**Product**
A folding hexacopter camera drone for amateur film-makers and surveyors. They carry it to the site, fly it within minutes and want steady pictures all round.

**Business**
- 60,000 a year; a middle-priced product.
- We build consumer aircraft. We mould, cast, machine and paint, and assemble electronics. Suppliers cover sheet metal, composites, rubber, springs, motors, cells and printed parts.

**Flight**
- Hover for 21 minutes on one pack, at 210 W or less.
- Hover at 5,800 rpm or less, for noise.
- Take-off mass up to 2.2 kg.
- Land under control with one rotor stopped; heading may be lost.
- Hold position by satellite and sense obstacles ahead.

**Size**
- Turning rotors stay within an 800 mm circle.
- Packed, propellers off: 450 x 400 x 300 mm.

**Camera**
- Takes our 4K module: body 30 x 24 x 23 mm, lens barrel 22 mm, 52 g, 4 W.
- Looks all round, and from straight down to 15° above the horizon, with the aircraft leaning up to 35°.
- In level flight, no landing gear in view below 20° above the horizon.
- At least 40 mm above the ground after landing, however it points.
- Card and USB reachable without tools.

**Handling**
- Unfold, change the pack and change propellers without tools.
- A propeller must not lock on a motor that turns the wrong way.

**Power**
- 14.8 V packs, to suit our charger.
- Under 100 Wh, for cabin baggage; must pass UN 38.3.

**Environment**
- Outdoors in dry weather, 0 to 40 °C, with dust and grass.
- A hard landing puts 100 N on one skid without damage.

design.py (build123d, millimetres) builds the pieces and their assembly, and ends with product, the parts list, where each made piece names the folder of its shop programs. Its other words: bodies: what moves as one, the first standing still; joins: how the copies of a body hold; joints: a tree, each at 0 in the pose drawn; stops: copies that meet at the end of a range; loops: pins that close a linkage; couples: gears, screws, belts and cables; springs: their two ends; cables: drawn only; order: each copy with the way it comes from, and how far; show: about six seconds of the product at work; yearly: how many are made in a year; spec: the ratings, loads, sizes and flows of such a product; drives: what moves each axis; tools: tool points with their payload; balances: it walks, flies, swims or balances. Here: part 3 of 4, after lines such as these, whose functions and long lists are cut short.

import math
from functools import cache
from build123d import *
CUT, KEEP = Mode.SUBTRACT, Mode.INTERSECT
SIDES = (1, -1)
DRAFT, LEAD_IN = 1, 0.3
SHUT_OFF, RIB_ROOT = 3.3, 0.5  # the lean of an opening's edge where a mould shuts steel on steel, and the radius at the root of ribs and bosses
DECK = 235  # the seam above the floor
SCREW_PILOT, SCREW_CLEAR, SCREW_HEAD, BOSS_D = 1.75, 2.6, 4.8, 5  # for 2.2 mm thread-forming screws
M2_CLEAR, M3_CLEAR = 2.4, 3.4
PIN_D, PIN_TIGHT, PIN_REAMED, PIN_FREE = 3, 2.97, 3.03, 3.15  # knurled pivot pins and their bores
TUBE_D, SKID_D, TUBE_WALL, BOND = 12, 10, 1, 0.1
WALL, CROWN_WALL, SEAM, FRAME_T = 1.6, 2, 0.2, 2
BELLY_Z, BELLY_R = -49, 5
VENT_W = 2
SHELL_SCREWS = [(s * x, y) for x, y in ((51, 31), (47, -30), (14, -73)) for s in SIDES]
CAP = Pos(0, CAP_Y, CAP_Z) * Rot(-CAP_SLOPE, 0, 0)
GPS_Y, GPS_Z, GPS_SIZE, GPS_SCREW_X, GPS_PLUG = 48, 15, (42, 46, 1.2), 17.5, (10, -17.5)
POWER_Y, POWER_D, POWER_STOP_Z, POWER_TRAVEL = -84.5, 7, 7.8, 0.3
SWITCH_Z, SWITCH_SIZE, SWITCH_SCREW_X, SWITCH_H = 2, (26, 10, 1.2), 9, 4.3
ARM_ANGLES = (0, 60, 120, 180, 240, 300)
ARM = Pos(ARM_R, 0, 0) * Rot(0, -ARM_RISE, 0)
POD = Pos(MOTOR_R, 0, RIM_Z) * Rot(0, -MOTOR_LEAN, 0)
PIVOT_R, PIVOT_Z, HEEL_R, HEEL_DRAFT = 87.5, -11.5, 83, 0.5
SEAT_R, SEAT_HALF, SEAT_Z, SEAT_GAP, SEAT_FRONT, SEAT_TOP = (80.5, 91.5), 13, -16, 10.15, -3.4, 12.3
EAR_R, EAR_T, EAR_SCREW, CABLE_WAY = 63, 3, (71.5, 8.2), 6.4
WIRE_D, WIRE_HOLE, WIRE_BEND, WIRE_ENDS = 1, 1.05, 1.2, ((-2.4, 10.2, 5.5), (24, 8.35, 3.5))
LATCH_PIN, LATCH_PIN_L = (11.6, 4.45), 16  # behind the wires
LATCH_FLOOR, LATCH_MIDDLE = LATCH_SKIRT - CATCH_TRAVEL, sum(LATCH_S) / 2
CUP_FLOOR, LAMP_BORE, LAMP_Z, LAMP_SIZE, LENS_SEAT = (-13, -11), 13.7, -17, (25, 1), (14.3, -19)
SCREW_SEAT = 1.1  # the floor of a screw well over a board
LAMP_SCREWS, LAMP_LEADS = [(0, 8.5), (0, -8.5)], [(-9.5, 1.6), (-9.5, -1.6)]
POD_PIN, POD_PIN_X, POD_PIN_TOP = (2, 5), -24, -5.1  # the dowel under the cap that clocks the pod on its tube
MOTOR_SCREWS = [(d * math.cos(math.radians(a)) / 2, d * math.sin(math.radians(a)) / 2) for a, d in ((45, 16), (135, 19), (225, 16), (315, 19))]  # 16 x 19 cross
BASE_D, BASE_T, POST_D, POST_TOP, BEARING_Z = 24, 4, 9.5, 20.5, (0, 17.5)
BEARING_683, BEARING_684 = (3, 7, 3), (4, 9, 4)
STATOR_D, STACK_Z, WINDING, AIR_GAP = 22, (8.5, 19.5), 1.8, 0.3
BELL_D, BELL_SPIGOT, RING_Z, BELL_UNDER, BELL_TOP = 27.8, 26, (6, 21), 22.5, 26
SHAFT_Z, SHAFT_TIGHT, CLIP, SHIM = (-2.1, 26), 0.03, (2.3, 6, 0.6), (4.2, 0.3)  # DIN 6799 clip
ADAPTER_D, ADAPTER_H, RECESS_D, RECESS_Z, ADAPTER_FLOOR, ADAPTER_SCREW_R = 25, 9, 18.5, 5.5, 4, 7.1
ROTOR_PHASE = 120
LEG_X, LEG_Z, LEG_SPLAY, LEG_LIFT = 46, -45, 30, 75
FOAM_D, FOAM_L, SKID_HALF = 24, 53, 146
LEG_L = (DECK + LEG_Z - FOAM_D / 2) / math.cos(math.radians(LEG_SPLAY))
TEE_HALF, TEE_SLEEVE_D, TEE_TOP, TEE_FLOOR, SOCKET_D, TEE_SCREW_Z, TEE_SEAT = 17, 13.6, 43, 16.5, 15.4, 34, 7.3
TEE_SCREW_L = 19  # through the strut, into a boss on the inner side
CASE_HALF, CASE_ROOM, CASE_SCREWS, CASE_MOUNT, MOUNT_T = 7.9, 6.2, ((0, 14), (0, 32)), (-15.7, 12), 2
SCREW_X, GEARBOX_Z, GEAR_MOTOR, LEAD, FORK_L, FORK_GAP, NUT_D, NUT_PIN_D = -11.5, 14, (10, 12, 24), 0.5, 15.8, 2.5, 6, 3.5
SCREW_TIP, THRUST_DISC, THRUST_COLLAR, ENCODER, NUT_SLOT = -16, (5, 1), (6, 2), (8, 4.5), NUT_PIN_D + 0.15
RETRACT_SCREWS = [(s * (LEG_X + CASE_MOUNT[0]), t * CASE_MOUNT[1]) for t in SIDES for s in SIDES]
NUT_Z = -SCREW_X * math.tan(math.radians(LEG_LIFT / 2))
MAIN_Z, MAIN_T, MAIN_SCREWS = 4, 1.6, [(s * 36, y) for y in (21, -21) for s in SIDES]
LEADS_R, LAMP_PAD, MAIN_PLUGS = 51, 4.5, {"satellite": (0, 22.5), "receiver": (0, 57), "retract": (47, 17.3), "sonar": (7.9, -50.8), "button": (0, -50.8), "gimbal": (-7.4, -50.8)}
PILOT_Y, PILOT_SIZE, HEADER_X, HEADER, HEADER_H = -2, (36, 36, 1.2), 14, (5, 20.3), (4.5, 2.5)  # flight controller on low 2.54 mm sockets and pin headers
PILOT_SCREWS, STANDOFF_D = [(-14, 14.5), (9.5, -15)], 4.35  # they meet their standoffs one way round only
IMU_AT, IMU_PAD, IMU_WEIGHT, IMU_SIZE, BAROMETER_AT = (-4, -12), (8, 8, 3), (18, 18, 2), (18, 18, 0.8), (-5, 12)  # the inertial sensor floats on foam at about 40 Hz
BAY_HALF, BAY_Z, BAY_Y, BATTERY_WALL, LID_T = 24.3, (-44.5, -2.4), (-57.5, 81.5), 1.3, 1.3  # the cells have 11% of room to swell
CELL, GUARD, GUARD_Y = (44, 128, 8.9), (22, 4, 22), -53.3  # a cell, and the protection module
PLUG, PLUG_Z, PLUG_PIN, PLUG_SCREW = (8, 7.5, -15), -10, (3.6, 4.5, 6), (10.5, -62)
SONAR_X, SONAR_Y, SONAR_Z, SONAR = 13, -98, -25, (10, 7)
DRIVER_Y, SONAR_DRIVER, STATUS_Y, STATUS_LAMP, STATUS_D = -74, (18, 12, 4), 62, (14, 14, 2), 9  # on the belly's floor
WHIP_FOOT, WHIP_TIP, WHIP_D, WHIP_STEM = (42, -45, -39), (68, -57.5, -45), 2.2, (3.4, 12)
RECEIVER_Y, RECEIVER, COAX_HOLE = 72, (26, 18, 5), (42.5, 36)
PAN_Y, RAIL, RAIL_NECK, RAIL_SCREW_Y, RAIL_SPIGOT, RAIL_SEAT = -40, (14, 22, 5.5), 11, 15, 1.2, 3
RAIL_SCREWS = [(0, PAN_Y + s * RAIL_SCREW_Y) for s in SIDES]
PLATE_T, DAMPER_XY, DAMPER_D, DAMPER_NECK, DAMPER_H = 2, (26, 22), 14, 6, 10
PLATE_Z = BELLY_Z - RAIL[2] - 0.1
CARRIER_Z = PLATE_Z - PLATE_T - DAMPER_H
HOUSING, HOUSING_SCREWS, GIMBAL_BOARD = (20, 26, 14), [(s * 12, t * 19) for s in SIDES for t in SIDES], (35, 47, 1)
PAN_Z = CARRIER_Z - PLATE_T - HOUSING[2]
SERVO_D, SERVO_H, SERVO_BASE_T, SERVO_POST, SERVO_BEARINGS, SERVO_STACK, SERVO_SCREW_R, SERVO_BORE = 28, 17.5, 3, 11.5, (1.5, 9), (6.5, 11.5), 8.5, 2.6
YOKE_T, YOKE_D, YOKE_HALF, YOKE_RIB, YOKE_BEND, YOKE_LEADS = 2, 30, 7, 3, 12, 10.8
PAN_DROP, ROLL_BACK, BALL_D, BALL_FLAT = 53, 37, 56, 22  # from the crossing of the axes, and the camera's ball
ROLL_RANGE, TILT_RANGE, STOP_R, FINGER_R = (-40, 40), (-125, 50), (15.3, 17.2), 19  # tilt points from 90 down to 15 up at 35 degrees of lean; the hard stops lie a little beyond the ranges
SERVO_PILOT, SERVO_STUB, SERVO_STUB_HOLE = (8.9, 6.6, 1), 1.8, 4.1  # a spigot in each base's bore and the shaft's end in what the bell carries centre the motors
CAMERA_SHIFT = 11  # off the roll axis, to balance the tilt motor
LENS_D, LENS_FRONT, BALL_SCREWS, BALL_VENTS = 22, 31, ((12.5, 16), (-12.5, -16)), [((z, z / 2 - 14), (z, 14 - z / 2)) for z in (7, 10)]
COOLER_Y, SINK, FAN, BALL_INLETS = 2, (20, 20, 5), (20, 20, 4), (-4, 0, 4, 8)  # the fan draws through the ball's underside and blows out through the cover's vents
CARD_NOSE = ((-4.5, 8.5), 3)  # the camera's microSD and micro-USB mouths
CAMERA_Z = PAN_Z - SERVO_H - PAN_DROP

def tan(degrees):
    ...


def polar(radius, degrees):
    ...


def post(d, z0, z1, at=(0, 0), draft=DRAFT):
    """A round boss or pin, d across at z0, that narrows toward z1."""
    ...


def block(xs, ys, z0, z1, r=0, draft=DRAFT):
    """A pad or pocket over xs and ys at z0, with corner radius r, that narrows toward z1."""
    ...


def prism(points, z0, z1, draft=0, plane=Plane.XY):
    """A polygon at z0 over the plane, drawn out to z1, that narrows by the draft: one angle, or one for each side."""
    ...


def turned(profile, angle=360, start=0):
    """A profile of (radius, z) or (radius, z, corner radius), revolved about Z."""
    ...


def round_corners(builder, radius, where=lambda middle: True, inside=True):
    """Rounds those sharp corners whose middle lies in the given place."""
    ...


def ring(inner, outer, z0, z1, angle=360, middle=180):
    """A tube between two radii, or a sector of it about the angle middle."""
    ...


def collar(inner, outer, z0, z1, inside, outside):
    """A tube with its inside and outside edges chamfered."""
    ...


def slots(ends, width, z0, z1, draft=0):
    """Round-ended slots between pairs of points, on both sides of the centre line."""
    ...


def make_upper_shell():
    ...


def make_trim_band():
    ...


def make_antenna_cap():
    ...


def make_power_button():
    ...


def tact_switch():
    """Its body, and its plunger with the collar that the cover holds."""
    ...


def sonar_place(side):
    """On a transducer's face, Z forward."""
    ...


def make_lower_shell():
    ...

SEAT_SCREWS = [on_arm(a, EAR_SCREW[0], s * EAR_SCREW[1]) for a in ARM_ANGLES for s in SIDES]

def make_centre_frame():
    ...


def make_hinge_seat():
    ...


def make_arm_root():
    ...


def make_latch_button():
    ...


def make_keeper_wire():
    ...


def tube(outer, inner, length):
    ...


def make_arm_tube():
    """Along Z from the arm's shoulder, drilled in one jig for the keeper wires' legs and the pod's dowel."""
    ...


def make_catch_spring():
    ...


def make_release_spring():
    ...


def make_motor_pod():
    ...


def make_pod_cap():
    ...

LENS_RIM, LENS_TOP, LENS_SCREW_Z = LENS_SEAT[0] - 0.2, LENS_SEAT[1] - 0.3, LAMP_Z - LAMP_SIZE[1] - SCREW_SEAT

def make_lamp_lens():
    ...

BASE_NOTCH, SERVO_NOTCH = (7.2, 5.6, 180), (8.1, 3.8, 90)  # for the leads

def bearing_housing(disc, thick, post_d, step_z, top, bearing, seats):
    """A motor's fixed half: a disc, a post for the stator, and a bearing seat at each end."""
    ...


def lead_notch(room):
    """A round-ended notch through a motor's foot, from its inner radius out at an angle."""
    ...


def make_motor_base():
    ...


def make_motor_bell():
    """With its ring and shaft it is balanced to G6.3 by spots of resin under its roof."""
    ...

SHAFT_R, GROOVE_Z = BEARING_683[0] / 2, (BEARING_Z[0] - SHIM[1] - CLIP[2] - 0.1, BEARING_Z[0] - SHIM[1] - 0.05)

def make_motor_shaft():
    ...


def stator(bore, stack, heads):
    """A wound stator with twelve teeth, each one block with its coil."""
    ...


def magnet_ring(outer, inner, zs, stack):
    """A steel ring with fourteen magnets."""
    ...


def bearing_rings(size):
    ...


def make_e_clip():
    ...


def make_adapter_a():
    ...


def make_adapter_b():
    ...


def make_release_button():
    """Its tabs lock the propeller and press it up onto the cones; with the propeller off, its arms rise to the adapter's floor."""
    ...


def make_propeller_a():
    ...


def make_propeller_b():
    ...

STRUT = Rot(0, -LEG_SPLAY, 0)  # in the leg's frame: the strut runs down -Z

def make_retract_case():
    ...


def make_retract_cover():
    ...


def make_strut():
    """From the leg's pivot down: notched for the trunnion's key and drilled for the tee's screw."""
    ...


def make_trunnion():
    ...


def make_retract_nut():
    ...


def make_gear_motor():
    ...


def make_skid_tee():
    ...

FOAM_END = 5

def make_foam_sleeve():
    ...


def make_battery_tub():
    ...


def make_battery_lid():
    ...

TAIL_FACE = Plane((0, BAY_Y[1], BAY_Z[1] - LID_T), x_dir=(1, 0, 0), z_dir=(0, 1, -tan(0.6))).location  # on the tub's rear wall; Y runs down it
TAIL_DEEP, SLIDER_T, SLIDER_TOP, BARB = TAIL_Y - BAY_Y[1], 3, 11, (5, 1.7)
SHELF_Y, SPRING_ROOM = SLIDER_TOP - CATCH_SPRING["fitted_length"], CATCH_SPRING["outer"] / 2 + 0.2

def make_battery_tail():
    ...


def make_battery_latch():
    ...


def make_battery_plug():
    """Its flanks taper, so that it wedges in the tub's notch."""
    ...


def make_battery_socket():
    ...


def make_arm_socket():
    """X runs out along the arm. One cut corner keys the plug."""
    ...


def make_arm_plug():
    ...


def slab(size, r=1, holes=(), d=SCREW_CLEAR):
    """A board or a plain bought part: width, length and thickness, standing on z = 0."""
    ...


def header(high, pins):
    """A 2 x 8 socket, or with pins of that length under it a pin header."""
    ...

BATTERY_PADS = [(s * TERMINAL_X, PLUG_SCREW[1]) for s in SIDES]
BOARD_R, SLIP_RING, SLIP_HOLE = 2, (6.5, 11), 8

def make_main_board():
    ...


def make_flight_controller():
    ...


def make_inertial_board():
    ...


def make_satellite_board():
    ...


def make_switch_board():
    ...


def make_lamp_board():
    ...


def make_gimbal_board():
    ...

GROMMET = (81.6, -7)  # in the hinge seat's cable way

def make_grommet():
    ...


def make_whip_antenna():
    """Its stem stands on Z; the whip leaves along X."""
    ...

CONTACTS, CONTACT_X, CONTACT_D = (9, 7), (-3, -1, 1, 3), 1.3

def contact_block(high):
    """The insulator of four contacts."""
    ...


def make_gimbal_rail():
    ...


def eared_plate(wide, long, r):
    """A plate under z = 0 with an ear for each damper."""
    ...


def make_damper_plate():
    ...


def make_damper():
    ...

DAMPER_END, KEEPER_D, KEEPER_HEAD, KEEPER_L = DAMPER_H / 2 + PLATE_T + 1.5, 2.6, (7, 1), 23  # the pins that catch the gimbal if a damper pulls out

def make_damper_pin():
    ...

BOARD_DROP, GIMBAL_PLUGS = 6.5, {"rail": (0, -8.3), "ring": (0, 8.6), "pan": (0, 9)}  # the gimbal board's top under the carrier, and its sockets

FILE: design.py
def make_gimbal_carrier():
    with BuildPart() as carrier:
        add(eared_plate(HOUSING[0], HOUSING[1], 9))
        add([post(SCREW_HEAD + 2.2, -PLATE_T, -PLATE_T - BOARD_DROP, at) for at in HOUSING_SCREWS])
        add([post(SCREW_HEAD, 0, SCREW_SEAT - PLATE_T - BOARD_DROP, at) for at in HOUSING_SCREWS] + [post(SCREW_CLEAR, 0, -10, at, 0) for at in HOUSING_SCREWS], mode=CUT)
        # A window over each of the board's two upright sockets passes its plug
        add([block((-half, half), (GIMBAL_PLUGS[name][1] - 3, GIMBAL_PLUGS[name][1] + 3), 1, -3, 1, 0) for name, half in (("rail", 4), ("ring", 7.5))], mode=CUT)
    return carrier.part


def servo_pilot():
    """The spigot that enters a gimbal motor's base, under z = 0."""
    outer, inner, high = SERVO_PILOT
    return turned([(inner / 2, 0), (outer / 2, 0), (outer / 2, LEAD_IN - high), (outer / 2 - LEAD_IN, -high), (inner / 2, -high)])


def make_gimbal_housing():
    wide, long, deep = HOUSING
    with BuildPart() as housing:
        add(block((-wide, wide), (-long, long), 0, -deep, 9, 2))
        fillet(housing.edges().group_by(Axis.Z)[0], 3)
        add(block((WALL - wide, wide - WALL), (WALL - long, long - WALL), 0, YOKE_T - deep, 9 - WALL, 2), mode=CUT)
        add([post(BOSS_D, -BOARD_DROP - GIMBAL_BOARD[2], 1 - deep, at, -1) for at in HOUSING_SCREWS])
        add([post(SCREW_PILOT, 0, 1.4 - deep, at, 0) for at in HOUSING_SCREWS], mode=CUT)
        add([post(SLIP_RING[0] + 0.1, -deep, 0, draft=0), *(post(M2_CLEAR, -deep, 0, (s * SERVO_SCREW_R, 0), 0) for s in SIDES)], mode=CUT)
        # The pan motor's spigot, and the slot that passes its plug
        add(Pos(0, 0, -deep) * servo_pilot())
        add(block((-4.6, 4.6), (SERVO_D / 2 - 4, SERVO_D / 2), -deep, 0, 1, 0), mode=CUT)
    return housing.part


SERVO_TOP, SERVO_SKIRT, SERVO_RING = SERVO_BEARINGS[1] + BEARING_684[2], (26, 3.5), (24.6, 6, 12)


def make_gimbal_motor_base():
    with BuildPart() as base:
        add(bearing_housing(SERVO_D, SERVO_BASE_T, SERVO_POST, SERVO_STACK[0], SERVO_TOP, BEARING_684, SERVO_BEARINGS))
        add([lead_notch(SERVO_NOTCH), *(post(2, 0, SERVO_BASE_T, (s * SERVO_SCREW_R, 0), 0) for s in SIDES)], mode=CUT)
    return base.part


SERVO_UNDER = SERVO_H - 3
SERVO_CAST = [(3.6, SERVO_UNDER), (SERVO_RING[0] / 2 - 0.15, SERVO_UNDER, 0.8), (SERVO_RING[0] / 2, SERVO_RING[2])]
SERVO_CROWN = [(SERVO_D / 2 + 0.3, SERVO_SKIRT[1]), (SERVO_D / 2, SERVO_H, 0.8)]


def make_gimbal_motor_bell():
    bore, (skirt_d, foot) = BEARING_684[0] / 2 - SHAFT_TIGHT / 2, SERVO_SKIRT
    with BuildPart() as bell:
        add(turned([(bore + 0.2, SERVO_TOP), (2.7, SERVO_TOP), *SERVO_CAST, (skirt_d / 2, SERVO_RING[2]), (skirt_d / 2, foot + LEAD_IN), (skirt_d / 2 + LEAD_IN, foot), *SERVO_CROWN, (bore, SERVO_H), (bore, SERVO_TOP + 0.2)]))
        add([post(2, SERVO_UNDER, SERVO_H, (s * SERVO_SCREW_R, 0), 0) for s in SIDES], mode=CUT)
    return bell.part


SERVO_HEAD = (5.4, SERVO_BEARINGS[0] - 0.9)


def make_gimbal_shaft():
    outer, head, top = BEARING_684[0] / 2, SERVO_HEAD[0] / 2, SERVO_H + SERVO_STUB
    return turned([(SERVO_BORE / 2, SERVO_HEAD[1]), (head, SERVO_HEAD[1]), (head, SERVO_BEARINGS[0]), (outer, SERVO_BEARINGS[0]), (outer, top - LEAD_IN), (outer - LEAD_IN, top), (SERVO_BORE / 2 + 0.2, top), (SERVO_BORE / 2, top - 0.2)])


INDEX_ANGLE, INDEX_MAGNET = 270, (1.5, 0.6)


def make_angle_sensor():
    """Two Hall elements read the motor's poles; a third, opposite them, reads the pan motor's index magnet once a turn."""
    with BuildPart() as sensor:
        add(ring(SERVO_POST / 2 + 1.6, 12.2, 0, 0.8))
        add([lead_notch(SERVO_NOTCH), *(post(3, 0, 1, (s * SERVO_SCREW_R * 1.1, 0), 0) for s in SIDES)], mode=CUT)
        add([Pos(*polar(11, a)) * Rot(0, 0, a) * block((-0.8, 0.8), (-1.5, 1.5), 0.8, 1.9, 0, 0) for a in (71, 109, INDEX_ANGLE)])
    return sensor.part


def yoke_arm(drop, back):
    """A channel with leaning flanks, swept round the yoke's corner."""
    lean, start, top = tan(2.5), YOKE_D / 2 + 1, YOKE_T + YOKE_RIB
    half = [(YOKE_HALF, 0), (YOKE_HALF - top * lean, top), (YOKE_HALF - 1.8, top), (YOKE_HALF - 1.8 - YOKE_RIB * 2 * lean, YOKE_T)]
    with BuildPart() as arm:
        with BuildLine(Plane.YZ) as path:
            FilletPolyline((start, drop - YOKE_T), (back, drop - YOKE_T), (back, YOKE_D / 2 - 3), radius=YOKE_BEND)
        with BuildSketch(Plane((0, start, drop - YOKE_T), x_dir=(1, 0, 0), z_dir=(0, -1, 0))) as channel:
            Polygon(*half, *((-x, z) for x, z in half[::-1]), align=None)
            fillet(channel.vertices().group_by(Axis.Y)[1], 0.8)
        sweep(path=path.line)
        add(prism([(-YOKE_HALF, 0), (YOKE_HALF, 0), (YOKE_HALF - YOKE_T * lean, YOKE_T), (YOKE_T * lean - YOKE_HALF, YOKE_T)], 0, -start, plane=Plane.XZ.shift_origin((0, 0, drop - YOKE_T))))
    return arm.part


def yoke_window(drop, back):
    """The leads' way through the corner."""
    return Pos(0, back - YOKE_BEND, drop - YOKE_T - 5) * Rot(-90, 0, 0) * block((-2, 2), (-2.5, 2.5), 0, YOKE_BEND + YOKE_T, 1.5, -3)


def yoke(drop, back, finger):
    """About the crossing of the axes: one disc takes a motor's bell at z = drop, the other the next motor's base at y = back. A finger reaches past that motor as its hard stop."""
    dish = Pos(0, back) * Rot(-90, 0, 0)
    with BuildPart() as part:
        add([yoke_arm(drop, back), post(YOKE_D, drop - YOKE_T, drop, draft=2.5), dish * post(YOKE_D, 0, YOKE_T + YOKE_RIB, draft=2)])
        add([dish * post(YOKE_D - 3.4, YOKE_T, YOKE_T + YOKE_RIB + 1, draft=-3), dish * block((-3, 3), (-YOKE_D / 2 - 1, -10), YOKE_T, YOKE_T + YOKE_RIB + 1, 0, -3)], mode=CUT)
        add([dish * block((-FINGER_R, -inner), (-2, 2), 0, z, 0.6) for inner, z in ((STOP_R[0], -finger), (YOKE_D / 2 - 1.4, YOKE_T + 1))])
        add(dish * servo_pilot())
        for place, bore in ((Pos(0, 0, drop - YOKE_T), SERVO_STUB_HOLE), (dish, 4)):
            add([place * post(d, 0, YOKE_T, (x, 0), 0) for x, d in ((0, bore), (SERVO_SCREW_R, M2_CLEAR + 0.1), (-SERVO_SCREW_R, M2_CLEAR + 0.1))], mode=CUT)
        add([yoke_window(drop, back), dish * post(4, 0, YOKE_T, (0, -YOKE_LEADS), 0)], mode=CUT)
    return part.part

PAN_YOKE, ROLL_YOKE = (PAN_DROP, ROLL_BACK + SERVO_H), (ROLL_BACK, BALL_FLAT + SERVO_H - CAMERA_SHIFT)


def make_pan_yoke():
    return yoke(*PAN_YOKE, SERVO_H + YOKE_T)


def make_roll_yoke():
    with BuildPart() as part:
        add(yoke(*ROLL_YOKE, SERVO_H - 0.3))
        # The pan yoke's finger meets these two lugs
        add([ring(YOKE_D / 2 - 1, STOP_R[1], ROLL_BACK - YOKE_T, ROLL_BACK, 10, end + math.copysign(15, end) - 90) for end in ROLL_RANGE])
    return part.part


def make_yoke_cap():
    lip = YOKE_D / 2 - 1.7
    return turned([(0, 1.8), (YOKE_D / 2 - 0.1, 1.2, 0.6), (YOKE_D / 2, 0), (lip + 0.08, 0), (lip, -0.8), (lip - 1, -0.8), (lip - 1.1, 0), (0, 0.5)])


CAMERA_BLOCK = (15, (-6, 17), 12)  # half width, front and back, half height
CAMERA_SEAT = (4.8, 1.2, 3)  # the seat's half height and wall, and how far its ends reach over the module


def ball(inset, side):
    """Half of the camera's ball, on one side of x = 0."""
    with BuildPart() as part:
        with BuildSketch(Plane.XY):
            radius, flat = BALL_D / 2 - inset, BALL_FLAT - inset * YOKE_T / WALL
            with BuildLine():
                arc = RadiusArc((0, radius), (side * flat, math.sqrt(radius**2 - flat**2)), side * radius)
                Polyline(arc @ 1, (side * flat, 0), (0, 0), arc @ 0)
            make_face()
        revolve(axis=Axis.X)
    return part.part


def card_nose(end, grow=0):
    (front, back), high = CARD_NOSE
    return block((-CAMERA_BLOCK[0], -end), (front - grow, back + grow), -high - grow, high + grow, 0, 0)


def camera_room(side):
    wide, (front, back), high = CAMERA_BLOCK
    out, (half, thick, tall) = Rot(0, 90 * side, 0), CAMERA_SEAT
    # A closed rib seats the camera module, and its two ends stand up beside it
    seat = block((-half, half), (front - thick, back + thick), wide - tall, 30, 2, -0.5) - block((thick - half, half - thick), (front + 0.2, back - 0.2), wide - tall - 1, 31, 0.9, 0.5)
    seat -= block((-half - 1, half + 1), (front - 0.05, back + 0.05), wide + 0.05, 0, 0, -0.5)
    with BuildPart() as room:
        add(ball(WALL, side))
        round_corners(room, 3 * WALL, lambda p: abs(p.X) > 1, inside=False)
        add([out * seat, *(out * post(BOSS_D - 0.4 if side > 0 else SCREW_HEAD + 2.2, 0, 30, (-side * z, y), -0.7) for y, z in BALL_SCREWS)], mode=CUT)
        round_corners(room, RIB_ROOT, lambda p: abs(p.X) > wide + 1 or (abs(p.X) > 1 and abs(p.Z) > high), inside=False)
        add(Rot(90, 0, 0) * post(LENS_D + 0.1, 20, LENS_FRONT, draft=0))
        add([out * block((side * (high + 9), side * (BALL_D / 2 + 1)), (y - VENT_W / 2, y + VENT_W / 2), 0, 8) for y in BALL_INLETS])
    return room.part


def camera_shell(side):
    out = Rot(0, 90 * side, 0)
    with BuildPart() as shell:
        add(ball(0, side))
        add(camera_room(side), mode=CUT)
        for y, z in BALL_SCREWS:
            holes = [post(SCREW_PILOT, 0, 5.8, (-z, y), 0)] if side > 0 else [post(SCREW_CLEAR, 0, 2, (z, y), 0), post(SCREW_HEAD - 0.2, 1.8, 30, (z, y), -0.5)]
            add([out * hole for hole in holes], mode=CUT)
        if side > 0:
            add([out * post(d, BALL_FLAT - 3, BALL_FLAT, (z, 0), 0) for z, d in ((0, SERVO_STUB_HOLE), (SERVO_SCREW_R, M2_CLEAR), (-SERVO_SCREW_R, M2_CLEAR))], mode=CUT)
            add([out * ring(*STOP_R, BALL_FLAT - 0.5, BALL_FLAT + 1.8, 14, end + math.copysign(19, end)) for end in TILT_RANGE])
        else:
            add([out * slot for slot in slots(BALL_VENTS, VENT_W - 0.5, BALL_FLAT - YOKE_T - 0.1, BALL_FLAT + 1)], mode=CUT)
            add(card_nose(BALL_FLAT + 1, 0.2), mode=CUT)
    return shell.part


def make_camera_shell():
    return camera_shell(1)


def make_camera_cover():
    return camera_shell(-1)


def make_camera_module():
    wide, ys, high = CAMERA_BLOCK
    with BuildPart() as module:
        add(block((-wide, wide), ys, -high, high, 0, 0))
        add(Rot(90, 0, 0) * turned([(0, -ys[0]), (LENS_D / 2, -ys[0]), (LENS_D / 2, LENS_FRONT, 0.6), (LENS_D / 2 - 2, LENS_FRONT), (LENS_D / 2 - 2, LENS_FRONT - 2), (4, LENS_FRONT - 2), (3, LENS_FRONT - 5), (0, LENS_FRONT - 5)]))
        # The video link's antenna stands inside the plastic ball; the microSD and micro-USB mouths lie in the cover's window
        add([post(3, high, high + 12, (0, 6), 0), card_nose(BALL_FLAT - 0.2)])
        middle = sum(CARD_NOSE[0]) / 2
        add([block((-BALL_FLAT, 5 - BALL_FLAT), (middle - half, middle + half), *zs, 0, 0) for half, zs in ((5.6, (1.1, 2.1)), (3.5, (-2, -0.1)))], mode=CUT)
    return module.part


def make_heat_sink():
    """Hangs under z = 0; its fins run across the camera."""
    with BuildPart() as sink:
        add(Pos(0, 0, -SINK[2]) * slab(SINK, 0))
        with BuildSketch(Plane.XY.offset(-SINK[2])):
            with GridLocations(0, 2.7, 1, 7):
                Rectangle(SINK[0], 1.8)
        extrude(amount=SINK[2] - 1.2, mode=CUT)
    return sink.part


def make_fan():
    """Its frame, and hub and blades as one."""
    with BuildPart() as fan:
        add(slab(FAN, 2, [(0, 0)], FAN[0] - 1.6))
        add(post(9, 0, FAN[2] - 0.3, draft=0))
        with PolarLocations(0, 5):
            add(block((4, FAN[0] / 2 - 0.6), (-0.4, 0.4), 0, FAN[2] - 0.6, 0, 0))
    return fan.part


def screw(d, long, head, high, point=0):
    """A pan or button head screw; point: the length of a thread-forming tip."""
    tip = [(0.2, -long), (d / 2, point - long)] if point else [(d * 0.38, -long), (d / 2, d * 0.12 - long)]
    with BuildPart() as part:
        add(turned([(0, -long), *tip, (d / 2, 0), (head / 2, 0), (head / 2, high * 0.45), (head * 0.3, high), (0, high)]))
        with BuildSketch(Plane.XY.offset(high)):
            if d < 3:
                Rectangle(d, 0.5)
                Rectangle(0.5, d)
            else:
                RegularPolygon(1, 6, major_radius=False)
        extrude(amount=-high * 0.6, mode=CUT)
    return part.part


def pin(d, long):
    edge = min(LEAD_IN, d / 6)
    return turned([(0, 0), (d / 2 - edge, 0), (d / 2, edge), (d / 2, long - edge), (d / 2 - edge, long), (0, long)])


def ring_of(place, piece, angles=ARM_ANGLES):
    """A copy on each arm, or on each leg."""
    return [BODY * Rot(0, 0, a) * place * piece for a in angles]


BODY = Pos(0, 0, DECK)
LEGS, A_ARMS, B_ARMS = (0, 180), ARM_ANGLES[1::2], ARM_ANGLES[::2]
UPSIDE_DOWN = Rot(180, 0, 0)
MOTOR = POD * Pos(0, 0, CUP_FLOOR[1])
ADAPTER = MOTOR * Rot(0, 0, ROTOR_PHASE) * Pos(0, 0, BELL_TOP)
LEG = Pos(LEG_X, 0, LEG_Z)
TEE = LEG * STRUT * Pos(0, 0, -LEG_L)
GIMBAL = BODY * Pos(0, PAN_Y, 0)
CROSSING = GIMBAL * Pos(0, 0, CAMERA_Z)  # of the gimbal's three axes
CAMERA = CROSSING * Pos(-CAMERA_SHIFT, 0, 0)
YOKES = [CROSSING, CROSSING * Plane((0, 0, 0), x_dir=(0, 0, 1), z_dir=(0, 1, 0)).location]
SERVOS = [GIMBAL * Pos(0, 0, PAN_Z) * Rot(0, 180, 0), *(place * Pos(0, back) * Rot(90, 0, 0) for place, (_, back) in zip(YOKES, (PAN_YOKE, ROLL_YOKE)))]
BELL_TURNS = [Rot(0, 0, 0), Rot(0, 0, 90), Rot(0, 0, 0)]  # each bell's screws meet the holes of what it carries
WIRES = [ARM * Plane((WIRE_ENDS[0][0], 0, WIRE_ENDS[0][2]), x_dir=(WIRE_ENDS[1][0] - WIRE_ENDS[0][0], 0, WIRE_ENDS[1][2] - WIRE_ENDS[0][2]), z_dir=(WIRE_ENDS[0][2] - WIRE_ENDS[1][2], 0, WIRE_ENDS[1][0] - WIRE_ENDS[0][0])).location * turn for turn in (Rot(0, 0, 0), UPSIDE_DOWN)]
WHIPS = [BODY * Pos(s * WHIP_FOOT[0], *WHIP_FOOT[1:]) * Rot(0, 0, math.degrees(math.atan2(WHIP_TIP[1] - WHIP_FOOT[1], s * (WHIP_TIP[0] - WHIP_FOOT[0])))) for s in SIDES]
CELLS = [BODY * Pos(0, BAY_Y[0] + PLUG[1] + 0.5 + CELL[1] / 2, BAY_Z[0] + BATTERY_WALL + k * CELL[2]) for k in range(4)]
BUSHES = [place * Pos(0, back, z) * Rot(-90, 0, 0) for place, (_, back) in zip(YOKES, (PAN_YOKE, ROLL_YOKE)) for z in (0, YOKE_LEADS)]
TAIL_ARMS, NOSE_ARMS = ARM_ANGLES[1:3], ARM_ANGLES[:1] + ARM_ANGLES[3:]  # red lamps, white lamps
PILOT = BODY * Pos(0, PILOT_Y, MAIN_Z + MAIN_T + sum(HEADER_H))
IMU = PILOT * Pos(*IMU_AT, PILOT_SIZE[2])
FLOOR = BODY * Pos(0, 0, BELLY_Z + WALL)
COOLER = CAMERA * Pos(0, COOLER_Y, -CAMERA_BLOCK[2])
DAMPER_PINS = [GIMBAL * Pos(s * DAMPER_XY[0], s * DAMPER_XY[1], CARRIER_Z + DAMPER_H / 2 + DAMPER_END) for s in SIDES]
PATCH, PATCH_Y, SPRING_PIN_L, PAD_L = (25, 25, 4), 54, 5, 3.5

if __name__ == "__main__":
    tapping, lamp_board, foam_pad = screw(2.2, 6.5, 4.2, 1.8, 1.76), make_lamp_board(), slab(IMU_PAD, 0)
    long_tapping, m2, m2_long, m3 = screw(2.2, 9.5, 4.2, 1.8, 1.76), screw(2, 5, 4, 1.6), screw(2, 6, 4, 1.6), screw(3, 6, 5.7, 1.65)
    (inner_683, outer_683), (inner_684, outer_684) = bearing_rings(BEARING_683), bearing_rings(BEARING_684)
    keeper, spring, release, foam, whip, damper, cap = make_keeper_wire(), make_catch_spring(), make_release_button(), make_foam_sleeve(), make_whip_antenna(), make_damper(), make_yoke_cap()
    servo_base, servo_bell, servo_shaft, sensor = make_gimbal_motor_base(), make_gimbal_motor_bell(), make_gimbal_shaft(), make_angle_sensor()
    servo_stator, servo_ring = stator(SERVO_POST, SERVO_STACK, 1.2), magnet_ring(SERVO_SKIRT[0] - 0.05, SERVO_RING[0], SERVO_RING[1:], SERVO_STACK)
    cell, header_socket, pin_header, sonar = slab(CELL, 2), header(HEADER_H[0], 0), header(HEADER_H[1], 3.5), tube(SONAR[0], 6, SONAR[1]) + Solid.make_cylinder(3, SONAR[1] - 0.6)
    switch, plunger = tact_switch()
    spring_pin, pad, bush = Solid.make_cylinder(CONTACT_D / 2, SPRING_PIN_L), Solid.make_cylinder(CONTACT_D / 2, PAD_L), collar(1.5, 1.97, 0, YOKE_T, 0.15, 0.1)
    assembly = Compound(children=[
        BODY * make_lower_shell(),  # Lower shell-1
        BODY * make_upper_shell(),  # Upper shell-1
        BODY * make_trim_band(),  # Trim band-1
        BODY * CAP * make_antenna_cap(),  # Antenna cap-1
        BODY * make_power_button(),  # Power button-1
        BODY * make_centre_frame(),  # Centre frame-1
        *[BODY * Pos(*at, -FRAME_T - 2) * UPSIDE_DOWN * long_tapping for at in SHELL_SCREWS],  # Shell screw
        BODY * Pos(0, 0, MAIN_Z) * make_main_board(),  # Main board-1
        *[BODY * Pos(*at, MAIN_Z + MAIN_T) * tapping for at in MAIN_SCREWS],  # Board screw
        *[BODY * Pos(s * HEADER_X, PILOT_Y, MAIN_Z + MAIN_T) * header_socket for s in SIDES],  # Header socket
        *[BODY * Pos(s * HEADER_X, PILOT_Y, MAIN_Z + MAIN_T + HEADER_H[0]) * pin_header for s in SIDES],  # Header
        PILOT * make_flight_controller(),  # Flight controller-1
        *[PILOT * Pos(*at, -sum(HEADER_H)) * turned([(1, -1.4), (1.3, -1.4), (1.3, 0), (STANDOFF_D / 2, 0), (STANDOFF_D / 2, sum(HEADER_H)), (1, sum(HEADER_H))]) for at in PILOT_SCREWS],  # Standoff
        *[PILOT * Pos(*at, PILOT_SIZE[2]) * m2 for at in PILOT_SCREWS],  # Controller screw
        IMU * foam_pad,  # Foam pad-1
        PILOT * Pos(*BAROMETER_AT, PILOT_SIZE[2]) * foam_pad,  # Foam pad-2
        IMU * Pos(0, 0, IMU_PAD[2]) * slab(IMU_WEIGHT, BOARD_R),  # Damping weight-1
        IMU * Pos(0, 0, IMU_PAD[2] + IMU_WEIGHT[2]) * make_inertial_board(),  # Inertial board-1
        *ring_of(Pos(LEADS_R, 0, MAIN_Z + MAIN_T), make_arm_socket()),  # Arm socket
        *ring_of(Pos(LEADS_R, 0, MAIN_Z + MAIN_T), make_arm_plug()),  # Arm plug
        *[BODY * Pos(*at, MAIN_Z + MAIN_T) * m3 for at in BATTERY_PADS],  # Terminal screw, thread lock
        BODY * Pos(0, GPS_Y, GPS_Z - GPS_SIZE[2]) * make_satellite_board(),  # Satellite board-1
        BODY * Pos(0, PATCH_Y, GPS_Z) * slab(PATCH, 3),  # Patch antenna-1
        BODY * Pos(0, PATCH_Y, GPS_Z - GPS_SIZE[2] - 0.2) * slab((28, 28, 0.2), 2),  # Shield foil-1
        *[BODY * Pos(s * GPS_SCREW_X, GPS_Y, GPS_Z - GPS_SIZE[2]) * UPSIDE_DOWN * tapping for s in SIDES],  # Board screw
        BODY * Pos(0, POWER_Y, SWITCH_Z - SWITCH_SIZE[2]) * make_switch_board(),  # Switch board-1
        BODY * Pos(0, POWER_Y, SWITCH_Z) * switch,  # Power switch-1
        BODY * Pos(0, POWER_Y, SWITCH_Z) * plunger,  # Switch plunger-1
        *[BODY * Pos(s * SWITCH_SCREW_X, POWER_Y, SWITCH_Z - SWITCH_SIZE[2]) * UPSIDE_DOWN * tapping for s in SIDES],  # Board screw
        BODY * Pos(0, RECEIVER_Y, 0) * slab(RECEIVER),  # Receiver-1
        *[place * whip for place in WHIPS],  # Whip antenna
        *[BODY * sonar_place(s) * Pos(0, 0, -SONAR[1]) * sonar for s in SIDES],  # Sonar
        FLOOR * Pos(0, DRIVER_Y) * slab(SONAR_DRIVER),  # Sonar driver-1
        FLOOR * Pos(0, STATUS_Y) * (slab(STATUS_LAMP) + post(STATUS_D, 0, -WALL, draft=0)),  # Status lamp-1
        BODY * make_battery_socket(),  # Battery socket-1
        *[BODY * Pos(s * PLUG_SCREW[0], PLUG_SCREW[1], 0) * tapping for s in SIDES],  # Socket screw
        BODY * make_battery_tub(),  # Battery tub-1
        BODY * make_battery_lid(),  # Battery lid-1
        BODY * TAIL_FACE * make_battery_tail(),  # Battery tail-1
        BODY * TAIL_FACE * make_battery_latch(),  # Battery latch-1
        BODY * make_battery_plug(),  # Battery plug-1
        BODY * Pos(0, BAY_Y[0] + PLUG[1], PLUG_Z) * Rot(-90, 0, 0) * slab((18, 11, 0.4), 1),  # Insulating sheet-1
        BODY * Pos(0, GUARD_Y, BAY_Z[0] + BATTERY_WALL) * slab(GUARD, 0.5),  # Protection module-1
        *[place * cell for place in CELLS],  # Cell
        *ring_of(Pos(), make_hinge_seat()),  # Hinge seat
        *ring_of(Pos(GROMMET[0], 0, GROMMET[1]) * Rot(0, 90, 0), make_grommet()),  # Cable grommet
        *[BODY * Pos(*at, EAR_T) * long_tapping for at in SEAT_SCREWS],  # Seat screw
        *ring_of(Pos(PIVOT_R, SEAT_HALF, PIVOT_Z) * Rot(90, 0, 0), pin(PIN_D, 2 * SEAT_HALF)),  # Hinge pin
        *ring_of(ARM, make_arm_root()),  # Arm root
        *ring_of(ARM, make_latch_button()),  # Latch button
        *ring_of(ARM * Pos(LATCH_MIDDLE, 0, LATCH_FLOOR), spring),  # Catch spring
        BODY * TAIL_FACE * Pos(0, SLIDER_TOP, SPRING_ROOM) * Rot(90, 0, 0) * spring,  # Catch spring-7
        *ring_of(ARM * Pos(LATCH_PIN[0], LATCH_PIN_L / 2, LATCH_PIN[1]) * Rot(90, 0, 0), pin(WIRE_D, LATCH_PIN_L)),  # Latch pin
        *[copy for place in WIRES for copy in ring_of(place, keeper)],  # Keeper wire
        *ring_of(ARM * Rot(0, 90, 0), make_arm_tube()),  # Arm tube
        *ring_of(POD * Pos(POD_PIN_X, 0, POD_PIN_TOP - POD_PIN[1]), pin(*POD_PIN)),  # Pod pin
        *ring_of(POD, make_motor_pod()),  # Motor pod
        *ring_of(POD, make_pod_cap()),  # Pod cap
        *ring_of(POD * Pos(0, 0, LAMP_Z) * UPSIDE_DOWN, lamp_board, NOSE_ARMS),  # Lamp board
        *ring_of(POD * Pos(0, 0, LAMP_Z) * UPSIDE_DOWN, lamp_board, TAIL_ARMS),  # Tail lamp board
        *[copy for at in LAMP_SCREWS for copy in ring_of(POD * Pos(*at, LENS_SCREW_Z) * UPSIDE_DOWN, tapping)],  # Lamp screw
        *ring_of(POD, make_lamp_lens()),  # Lamp lens
        *ring_of(MOTOR, make_motor_base()),  # Motor base
        *[copy for at in MOTOR_SCREWS for copy in ring_of(POD * Pos(*at, CUP_FLOOR[0]) * UPSIDE_DOWN, m3)],  # Motor screw, thread lock
        *ring_of(MOTOR, stator(POST_D, STACK_Z, WINDING)),  # Motor stator
        *[copy for z in BEARING_Z for copy in ring_of(MOTOR * Pos(0, 0, z), outer_683)],  # Rotor bearing outer
        *[copy for z in BEARING_Z for copy in ring_of(MOTOR * Pos(0, 0, z), inner_683)],  # Rotor bearing inner
        *ring_of(MOTOR, magnet_ring(BELL_D, BELL_SPIGOT + 0.04, RING_Z, STACK_Z)),  # Magnet ring
        *ring_of(MOTOR * Rot(0, 0, ROTOR_PHASE), make_motor_bell()),  # Motor bell
        *ring_of(MOTOR, make_motor_shaft()),  # Motor shaft
        *ring_of(MOTOR * Pos(0, 0, BEARING_Z[0] - SHIM[1]), tube(SHIM[0], BEARING_683[0] + 0.05, SHIM[1])),  # Shaft shim
        *ring_of(MOTOR * Pos(0, 0, GROOVE_Z[0] + 0.03), make_e_clip()),  # Shaft clip
        *ring_of(ADAPTER, make_adapter_a(), A_ARMS),  # Adapter A
        *ring_of(ADAPTER, make_adapter_b(), B_ARMS),  # Adapter B
        *[copy for s in SIDES for copy in ring_of(ADAPTER * Pos(s * ADAPTER_SCREW_R, 0, RECESS_Z - 1.8), m2_long)],  # Adapter screw, thread lock
        *ring_of(ADAPTER, release, A_ARMS),  # Release button A
        *ring_of(ADAPTER, release, B_ARMS),  # Release button B
        *ring_of(ADAPTER, make_release_spring()),  # Release spring
        *ring_of(ADAPTER, make_propeller_a(), A_ARMS),  # Propeller A
        *ring_of(ADAPTER, make_propeller_b(), B_ARMS),  # Propeller B
        *ring_of(LEG, make_retract_case(), LEGS),  # Retract case
        *ring_of(LEG, make_retract_cover(), LEGS),  # Retract cover
        *[copy for x, z in CASE_SCREWS for copy in ring_of(LEG * Pos(x, -1.8, z) * Rot(90, 0, 0), tapping, LEGS)],  # Case screw
        *[BODY * Pos(*at, BELLY_Z - MOUNT_T) * UPSIDE_DOWN * tapping for at in RETRACT_SCREWS],  # Retract screw
        *ring_of(LEG * Pos(SCREW_X, 0, GEARBOX_Z), make_gear_motor(), LEGS),  # Retract motor
        *ring_of(LEG * Pos(SCREW_X, 0, SCREW_TIP), Solid.make_cylinder(1.5, GEARBOX_Z + 3.9 - SCREW_TIP), LEGS),  # Lead screw
        *ring_of(LEG * Pos(SCREW_X, 0, SCREW_TIP - THRUST_DISC[1]), Solid.make_cylinder(THRUST_DISC[0] / 2, THRUST_DISC[1]), LEGS),  # Thrust disc
        *ring_of(LEG * Pos(SCREW_X, 0, SCREW_TIP + 0.1), collar(1.5, THRUST_COLLAR[0] / 2, 0, THRUST_COLLAR[1], 0, 0.2), LEGS),  # Thrust collar, thread lock
        *ring_of(LEG * Pos(SCREW_X, 0, NUT_Z) * Rot(90, 0, 0), make_retract_nut(), LEGS),  # Retract nut
        *ring_of(LEG * Pos(0, 8, 0) * Rot(90, 0, 0), pin(PIN_D, 16), LEGS),  # Leg pin
        *ring_of(LEG * STRUT, make_trunnion(), LEGS),  # Trunnion
        *ring_of(LEG * STRUT, make_strut(), LEGS),  # Strut
        *ring_of(TEE, make_skid_tee(), LEGS),  # Skid tee
        *ring_of(TEE * Pos(TEE_SEAT, 0, TEE_SCREW_Z) * Rot(0, 90, 0), screw(2.2, TEE_SCREW_L, 4.2, 1.8, 1.76), LEGS),  # Tee screw
        *ring_of(TEE * Pos(0, SKID_HALF - FOAM_END, 0) * Rot(90, 0, 0), tube(SKID_D, SKID_D - 2 * TUBE_WALL, 2 * (SKID_HALF - FOAM_END)), LEGS),  # Skid
        *[copy for s in SIDES for copy in ring_of(TEE * Pos(0, s * (SKID_HALF - FOAM_L), 0) * Rot(-90 * s, 0, 0), foam, LEGS)],  # Foam sleeve
        GIMBAL * Pos(0, 0, BELLY_Z) * make_gimbal_rail(),  # Gimbal rail-1
        *[BODY * Pos(*at, BELLY_Z - RAIL_SEAT) * UPSIDE_DOWN * tapping for at in RAIL_SCREWS],  # Rail screw
        GIMBAL * Pos(0, 0, BELLY_Z - RAIL[2]) * contact_block(4),  # Rail contacts-1
        *[GIMBAL * Pos(x, 0, PLATE_Z) * spring_pin for x in CONTACT_X],  # Contact pin
        GIMBAL * Pos(0, 0, PLATE_Z - 3) * contact_block(3),  # Gimbal contacts-1
        *[GIMBAL * Pos(x, 0, PLATE_Z - PAD_L) * pad for x in CONTACT_X],  # Contact pad
        GIMBAL * Pos(0, 0, PLATE_Z) * make_damper_plate(),  # Damper plate-1
        *[GIMBAL * Pos(s * DAMPER_XY[0], t * DAMPER_XY[1], CARRIER_Z + DAMPER_H / 2) * damper for s in SIDES for t in SIDES],  # Damper
        *[place * make_damper_pin() for place in DAMPER_PINS],  # Damper pin
        *[place * Pos(0, 0, 0.5 - KEEPER_L) * collar(KEEPER_D / 2 - 0.01, KEEPER_HEAD[0] / 2, 0, 1.5, 0.2, 0.3) for place in DAMPER_PINS],  # Pin retainer
        GIMBAL * Pos(0, 0, CARRIER_Z) * make_gimbal_carrier(),  # Gimbal carrier-1
        GIMBAL * Pos(0, 0, CARRIER_Z - PLATE_T) * make_gimbal_housing(),  # Gimbal housing-1
        GIMBAL * Pos(0, 0, CARRIER_Z - PLATE_T - BOARD_DROP - GIMBAL_BOARD[2]) * make_gimbal_board(),  # Gimbal board-1
        *[GIMBAL * Pos(*at, CARRIER_Z + SCREW_SEAT - PLATE_T - BOARD_DROP) * tapping for at in HOUSING_SCREWS],  # Housing screw
        GIMBAL * Pos(0, 0, PAN_Z) * tube(SLIP_RING[0], SERVO_BORE, SLIP_RING[1]),  # Slip ring-1
        GIMBAL * Pos(0, 0, PAN_Z - 4) * tube(SERVO_BORE - 0.05, 1.4, SLIP_RING[1] + 2),  # Slip ring rotor-1
        *[place * servo_base for place in SERVOS],  # Gimbal motor base
        *[place * servo_stator for place in SERVOS],  # Gimbal stator
        *[place * Pos(0, 0, SERVO_BASE_T) * sensor for place in SERVOS],  # Angle sensor
        *[place * Pos(0, 0, z) * outer_684 for z in SERVO_BEARINGS for place in SERVOS],  # Gimbal bearing outer
        *[place * Pos(0, 0, z) * inner_684 for z in SERVO_BEARINGS for place in SERVOS],  # Gimbal bearing inner
        *[place * servo_ring for place in SERVOS],  # Gimbal magnet ring
        *[place * turn * servo_bell for place, turn in zip(SERVOS, BELL_TURNS)],  # Gimbal motor bell
        *[place * servo_shaft for place in SERVOS],  # Gimbal shaft
        SERVOS[0] * Rot(0, 0, INDEX_ANGLE) * Pos(SERVO_SKIRT[0] / 2 - 0.03, 0, SERVO_RING[1] - 1) * Rot(0, -90, 0) * post(INDEX_MAGNET[0], 0, INDEX_MAGNET[1], draft=0),  # Index magnet-1
        *[place * Pos(s * SERVO_SCREW_R, 0, -YOKE_T) * UPSIDE_DOWN * m2 for s in SIDES for place in SERVOS],  # Gimbal screw
        *[place * turn * Pos(s * SERVO_SCREW_R, 0, SERVO_H + YOKE_T) * m2 for s in SIDES for place, turn in zip(SERVOS, BELL_TURNS)],  # Gimbal screw
        YOKES[0] * make_pan_yoke(),  # Pan yoke-1
        YOKES[1] * make_roll_yoke(),  # Roll yoke-1
        *[place * bush for place in BUSHES],  # Cable bush
        *[place * Pos(0, 0, -YOKE_T - YOKE_RIB) * UPSIDE_DOWN * cap for place in SERVOS[1:]],  # Yoke cap
        CAMERA * make_camera_shell(),  # Camera shell-1
        CAMERA * make_camera_cover(),  # Camera cover-1
        CAMERA * make_camera_module(),  # Camera module-1
        COOLER * make_heat_sink(),  # Heat sink-1
        COOLER * Pos(0, 0, -SINK[2] - FAN[2]) * make_fan(),  # Camera fan-1
        CAMERA * Pos(0, 2 - LENS_FRONT, 0) * Rot(90, 0, 0) * Solid.make_cylinder(LENS_D / 2 - 2.05, 1.2),  # Lens glass-1
        *[CAMERA * Pos(-1.8, y, z) * Rot(0, -90, 0) * tapping for y, z in BALL_SCREWS],  # Camera screw
    ])


def made(name, material, finish, **more):
    return {name: {"folder": name.lower().replace(" ", "_"), "material": material, "finish": finish, **more}}


def bought(name, what, **more):
    return {name: {"bought": what, **more}}


def unit(name, what, material, finish, grams, **more):
    return bought(name, what, material=material, finish=finish, grams=grams, **more)


def female(d, pitch, start, end):
    return {"male": False, "d": d, "pitch": pitch, "from": list(start), "to": list(end)}


GREY, BLACK, NYLON, CARBON = "#55585f paint", "#1b1b1d plastic", "PA6-GF30", "#24221f plastic"
GEAR_MOTOR_NAME = "N20 gear motor 12 V 30:1 with M3 lead screw, encoder and suppression capacitor"
MOTOR_NAME = "frameless brushless outrunner motor 2211 (wound stator, magnet ring), 12 slots, 14 poles, 730 rpm/V, 14.8 V 120 W, sensorless"
SERVO_NAME = "frameless brushless gimbal motor 2205 (wound stator, magnet ring), 12 slots, 14 poles, 12 V 3 W"
ARM_PLUG_NAME = "keyed wire-to-board %s, 5 ways at 4.5 mm, 15 A, with latch"
PINS_NAME, PADS_NAME = "spring contact block, 4 ways, 2 A", "contact pad block, 4 ways, 2 A"
pieces = {
    **made("Lower shell", "PC-ABS", GREY), **made("Upper shell", "PC-ABS", GREY), **made("Trim band", "PC-ABS", "#0b0b0d plastic"), **made("Antenna cap", "PC-ABS", GREY),
    **made("Power button", "PC", "#0b0b0d plastic"), **made("Centre frame", NYLON, BLACK),
    **{k: v for name in ("Main board", "Flight controller", "Inertial board", "Satellite board", "Switch board", "Lamp board", "Tail lamp board", "Gimbal board") for k, v in made(name, "FR4", "green").items()},
    **made("Battery tub", "PC-ABS V0", "#3a3c40 plastic"), **made("Battery lid", "PC-ABS V0", "#3a3c40 plastic"), **made("Battery tail", "PC-ABS V0", "#4a4d53 plastic"), **made("Battery latch", "acetal (POM)", BLACK),
    **made("Hinge seat", NYLON, BLACK), **made("Arm root", NYLON, GREY), **made("Latch button", NYLON, "#62656c plastic"), **made("Catch spring", "stainless steel 304", "stainless steel"),
    **made("Keeper wire", "stainless steel 304", "stainless steel"), **made("Motor pod", NYLON, GREY), **made("Pod cap", "PC-ABS", GREY), **made("Lamp lens", "PC", "clear"),
    **made("Motor base", "aluminium A380", "black paint"), **made("Motor bell", "aluminium A380", "black paint"), **made("Motor shaft", "stainless steel 303", "stainless steel"),

    **made("Adapter A", NYLON, "#2c2d30 plastic"), **made("Adapter B", NYLON, "#2c2d30 plastic"), **made("Release spring", "stainless steel 304", "stainless steel"),
    **made("Release button A", "acetal (POM)", BLACK, folder="release_button"), **made("Release button B", "acetal (POM)", "white plastic", folder="release_button"),
    **made("Propeller A", NYLON, BLACK), **made("Propeller B", NYLON, BLACK),
    **made("Retract case", NYLON, BLACK), **made("Retract cover", NYLON, BLACK), **made("Retract nut", "brass C360", "brass"), **made("Trunnion", NYLON, BLACK),
    **made("Skid tee", NYLON, "#3a3c40 plastic"), **made("Foam sleeve", "foam", "#3c3c3c rubber"),
    **made("Gimbal rail", NYLON, BLACK), **made("Damper plate", "PC-ABS", BLACK), **made("Damper", "silicone", "black rubber"), **made("Gimbal carrier", "PC-ABS", GREY), **made("Gimbal housing", "PC-ABS", GREY),
    **made("Gimbal motor base", "aluminium A380", "black paint"), **made("Gimbal motor bell", "aluminium A380", "black paint"), **made("Gimbal shaft", "stainless steel 303", "stainless steel"),
    **made("Pan yoke", "aluminium A380", GREY), **made("Roll yoke", "aluminium A380", GREY), **made("Yoke cap", "PC-ABS", GREY), **made("Camera shell", "PC-ABS", GREY), **made("Camera cover", "PC-ABS", GREY),
    **{name: {"bought": "TAPPING 2.2x6.5"} for name in ("Board screw", "Socket screw", "Lamp screw", "Case screw", "Retract screw", "Rail screw", "Housing screw", "Camera screw")},
    **bought("Shell screw", "TAPPING 2.2x9.5"), **bought("Seat screw", "TAPPING 2.2x9.5"), **bought("Tee screw", "TAPPING 2.2x19", finish="blackened steel"),
    **bought("Motor screw, thread lock", "ISO7380 M3x6"), **bought("Adapter screw, thread lock", "ISO7045 M2x6"), **bought("Gimbal screw", "ISO7045 M2x5"),  # with a dry nylon patch, which PC-ABS bears
    **bought("Terminal screw, thread lock", "ISO7380 M3x6"), **bought("Controller screw", "ISO7045 M2x5"), **bought("Pod pin", "ISO2338 2x5"),
    **unit("Standoff", "solder-on standoff M2 x 7", "steel", "tin", 0.6, threads=[female(2, 0.4, (0, 0, sum(HEADER_H)), (0, 0, 0))]),
    **unit("Thrust collar, thread lock", "round nut M3, 6 x 2", "brass", "brass", 0.3, threads=[female(3, LEAD, (0, 0, 0), (0, 0, THRUST_COLLAR[1]))]),
    **unit("Hinge pin", "knurled dowel pin 3 x 26, straight knurl at one end", "stainless steel", "stainless steel", 1.4),
    **unit("Leg pin", "knurled dowel pin 3 x 16, straight knurl at one end", "stainless steel", "stainless steel", 0.9), **bought("Shaft clip", "DIN6799 2.3"),
    **unit("Latch pin", "dowel pin 1 x 16", "stainless steel", "stainless steel", 0.1), **unit("Shaft shim", "shim washer 3 x 4.2 x 0.3", "brass", "brass", 0.02), **unit("Thrust disc", "hardened thrust disc 5 x 1", "steel", "steel", 0.15),
    **bought("Rotor bearing outer", "BEARING 683"), **bought("Rotor bearing inner", "BEARING 683"), **bought("Gimbal bearing outer", "BEARING 684"), **bought("Gimbal bearing inner", "BEARING 684"),
    **unit("Arm tube", "woven carbon tube 12 x 10, cut to 114 and cross-drilled", "carbon fibre", CARBON, 6), **unit("Strut", "woven carbon tube 12 x 10, cut to 175, notched and drilled", "carbon fibre", CARBON, 9),
    **unit("Skid", "woven carbon tube 10 x 8, cut to 282", "carbon fibre", CARBON, 12),
    **unit("Motor stator", MOTOR_NAME, "copper", "copper", 24), **unit("Magnet ring", MOTOR_NAME, "steel", "black paint", 17),
    **unit("Gimbal stator", SERVO_NAME, "copper", "copper", 10), **unit("Gimbal magnet ring", SERVO_NAME, "steel", "steel", 5),
    **unit("Angle sensor", "Hall ring encoder 24 mm 5 V with index", "FR4", "green", 0.5), **unit("Index magnet", "neodymium disc magnet 1.5 x 0.6", "steel", "steel", 0.01),
    **unit("Slip ring", "capsule slip ring 6.5 mm, 12 ways, 1 A", "plastic", BLACK, 1.5), **unit("Slip ring rotor", "capsule slip ring 6.5 mm, 12 ways, 1 A", "plastic", BLACK, 0.3),
    **unit("Retract motor", GEAR_MOTOR_NAME, "steel", "steel", 10), **unit("Lead screw", GEAR_MOTOR_NAME, "steel", "steel", 1.6, threads=[{"male": True, "d": 3, "pitch": LEAD, "from": [0, 0, 0], "to": [0, 0, GEARBOX_Z - 1 - SCREW_TIP]}]),
    **unit("Cell", "lithium polymer pouch cell 3.7 V 5.4 Ah 20 Wh", "aluminium", "aluminium", 124),
    **unit("Protection module", "sleeved 4S lithium protection and balancing module with thermistor and 80 A fuse", "plastic", "blue plastic", 6),
    **unit("Battery plug", "two-pole battery plug 90 A, keyed", "plastic", BLACK, 6),
    **unit("Battery socket", "two-pole battery socket 90 A, keyed, with M3 terminal posts", "plastic", BLACK, 10, threads=[female(3, 0.5, (*at, MAIN_Z), (*at, -FRAME_T)) for at in BATTERY_PADS]),
    **unit("Arm socket", ARM_PLUG_NAME % "socket", "plastic", "white plastic", 0.6), **unit("Arm plug", ARM_PLUG_NAME % "plug", "plastic", "white plastic", 0.7),
    **unit("Foam pad", "self-adhesive open-cell foam pad 8 x 8 x 3", "foam", "#3c3c3c rubber", 0.02), **unit("Damping weight", "self-adhesive steel weight 18 x 18 x 2", "steel", "zinc steel", 5),
    **unit("Sonar driver", "two-channel 40 kHz ultrasonic driver and echo amplifier module, I2C, 5 V 0.2 W", "FR4", "green", 1.5), **unit("Status lamp", "addressable RGB lamp module with lens, 5 V 0.3 W", "plastic", "white plastic", 0.7),
    **unit("Header", "pin header 2 x 8, 2.54 mm, gilt", "plastic", BLACK, 0.8), **unit("Header socket", "low socket strip 2 x 8, 2.54 mm, gilt", "plastic", BLACK, 0.8),
    **unit("Patch antenna", "ceramic GNSS patch antenna 25 x 25 x 4", "ceramic", "#d9c9a8 plastic", 9),
    **unit("Shield foil", "self-adhesive copper foil, insulated", "copper", "copper", 0.6), **unit("Receiver", "2.4 GHz diversity receiver module 5 V 0.3 W", "plastic", BLACK, 5),
    **unit("Whip antenna", "2.4 GHz whip antenna with rubber foot", "rubber", "#8a8c90 plastic", 1), **unit("Sonar", "ultrasonic transducer 10 mm, 40 kHz", "aluminium", "black paint", 1.5),
    **unit("Power switch", "tact switch 6 x 6 x 4.3 with return spring", "plastic", BLACK, 0.25), **unit("Switch plunger", "tact switch 6 x 6 x 4.3 with return spring", "plastic", BLACK, 0.02),
    **unit("Rail contacts", PINS_NAME, "plastic", BLACK, 0.4), **unit("Contact pin", PINS_NAME, "brass", "gold", 0.05), **unit("Gimbal contacts", PADS_NAME, "plastic", BLACK, 0.3), **unit("Contact pad", PADS_NAME, "brass", "gold", 0.04),
    **unit("Damper pin", "nylon anti-drop pin 2.6 x 23", "nylon", BLACK, 0.18), **unit("Pin retainer", "nylon push-on retainer 2.6 x 7", "nylon", BLACK, 0.05),
    **unit("Cable grommet", "rubber cable grommet 6 x 6.5", "rubber", "black rubber", 0.06), **unit("Cable bush", "nylon bush 4 x 3 x 2", "plastic", "white plastic", 0.02), **unit("Insulating sheet", "self-adhesive fish paper 0.4", "card", "#56705c plastic", 0.1),
    **unit("Camera module", "4K camera module 1/2.3 in with lens, microSD recorder, USB, gyroscope and 5.8 GHz video link with antenna, 5 V 4 W", "aluminium", "black paint", 52), **unit("Lens glass", "UV filter window 18 mm", "glass", "clear", 0.8),
    **unit("Heat sink", "finned heat sink 20 x 20 x 5 with thermal tape", "aluminium", "black paint", 2.6), **unit("Camera fan", "fan 20 x 20 x 4, 5 V 0.25 W", "plastic", BLACK, 1.6),
}


UP, DOWN, FORE, AFT, RIGHT, LEFT = [0, 0, 1], [0, 0, -1], [0, -1, 0], [0, 1, 0], [1, 0, 0], [-1, 0, 0]
ARM_NAMES, LEG_NAMES, SERVO_NAMES = ("right", "rear right", "rear left", "left", "front left", "front right"), ("right", "left"), ("pan", "roll", "tilt")
SCREW_RATIO, LUG_PLAY, THIN, BOARD_TOP = 360 / LEAD, 0.03, 0.8, MAIN_Z + MAIN_T
POLES = ("red rubber", "black rubber")


def spot(place, x=0, y=0, z=0):
    return [round(v, 3) for v in (place * Pos(x, y, z)).position]


def way(place, x=0, y=0, z=0):
    return [round(v, 5) for v in ((place * Pos(x, y, z)).position - place.position).normalized()]


def nth(name, *numbers):
    return [f"{name}-{n}" for n in numbers]


def put(copies, side=None, travel=30, **more):
    return {"put": copies if isinstance(copies, list) else [copies], **({"from": side, "travel": travel} if side else {}), **more}


def group(name, *steps):
    return {"group": name, "steps": list(steps)}


def lead(d, finish, *stations):
    """A cable through (body, place, point, direction) stations."""
    return {"d": d, "finish": finish, "through": [[body, spot(place, *point), way(place, *direction)] for body, place, point, direction in stations]}


def ribbon(*stations, cores=POLES, ends=(None, None)):
    """Thin cores side by side along X; ends: where they fan out to, across the first and the last station."""
    def core(k):
        shifts = [(k - (len(cores) - 1) / 2) * (THIN + 0.05)] * len(stations)
        shifts[0], shifts[-1] = (fan[k] if fan else shifts[0] for fan in ends)
        return [(body, place * Pos(shift, 0, 0), point, direction) for shift, (body, place, point, direction) in zip(shifts, stations)]

    return [lead(THIN, finish, *core(k)) for k, finish in enumerate(cores)]


def on_frame(place, *stations):
    return [("frame", place, point, direction) for point, direction in stations]


def sprung(name, on, place, direction, travel, rest, pressed):
    """A button or catch that slides against its spring."""
    joints.append({"name": name, "type": "slide", "on": on, "moves": name, "at": spot(place), "axis": way(place, *direction), "range": [0, travel]})
    stops.extend([{"joint": name, "at": 0, "between": rest}, {"joint": name, "at": travel, "between": pressed}])


# Supply rails and what hangs on them:
# - Battery, 14.8 V, 14 A in hover, 62 A at full throttle and 71 A at the motors' peak: cells with 10 x 0.8 copper straps, protection module with its 80 A fuse, 90 A plug and socket, two M3 posts, main board. Pulling the battery is the stop; the ground station's stop button reaches the controllers through the receiver.
# - 14.8 V: six speed controllers on the main board, each by a 15 A plug and three 20 AWG wires to its sensorless motor (8 A rated, 10 A at full throttle, 11.5 A peak); two H-bridges, each by one lead to a retract motor and its encoder (held to 0.6 A at stall).
# - 14.8 V, switched on with the 5 V: the eighteen gate drivers, and 1 A through a fuse and the rail's contacts to the gimbal board: three three-phase drivers, the Hall encoders, the camera and its fan, the last two axes through the slip ring.
# - 5 V, 2 A from the main board's converter: flight controller (headers) with inertial board (flat cable) and buzzer, satellite board, receiver, sonar driver with its two transducers, status lamp, six lamp boards (arm plugs); 3.3 V from it for the speed controllers' processors and the retracts' encoders.
# - The power button puts 14.8 V on the converter's enable pin, and the flight controller then holds it on; a capacitor there bridges 0.9 s, longer than a restart of the processor.
bodies, joints, stops, joins, springs, drives, couples, loops, cables, order = {"frame": []}, [], [], [], [], [], [], [], [], []
props = []
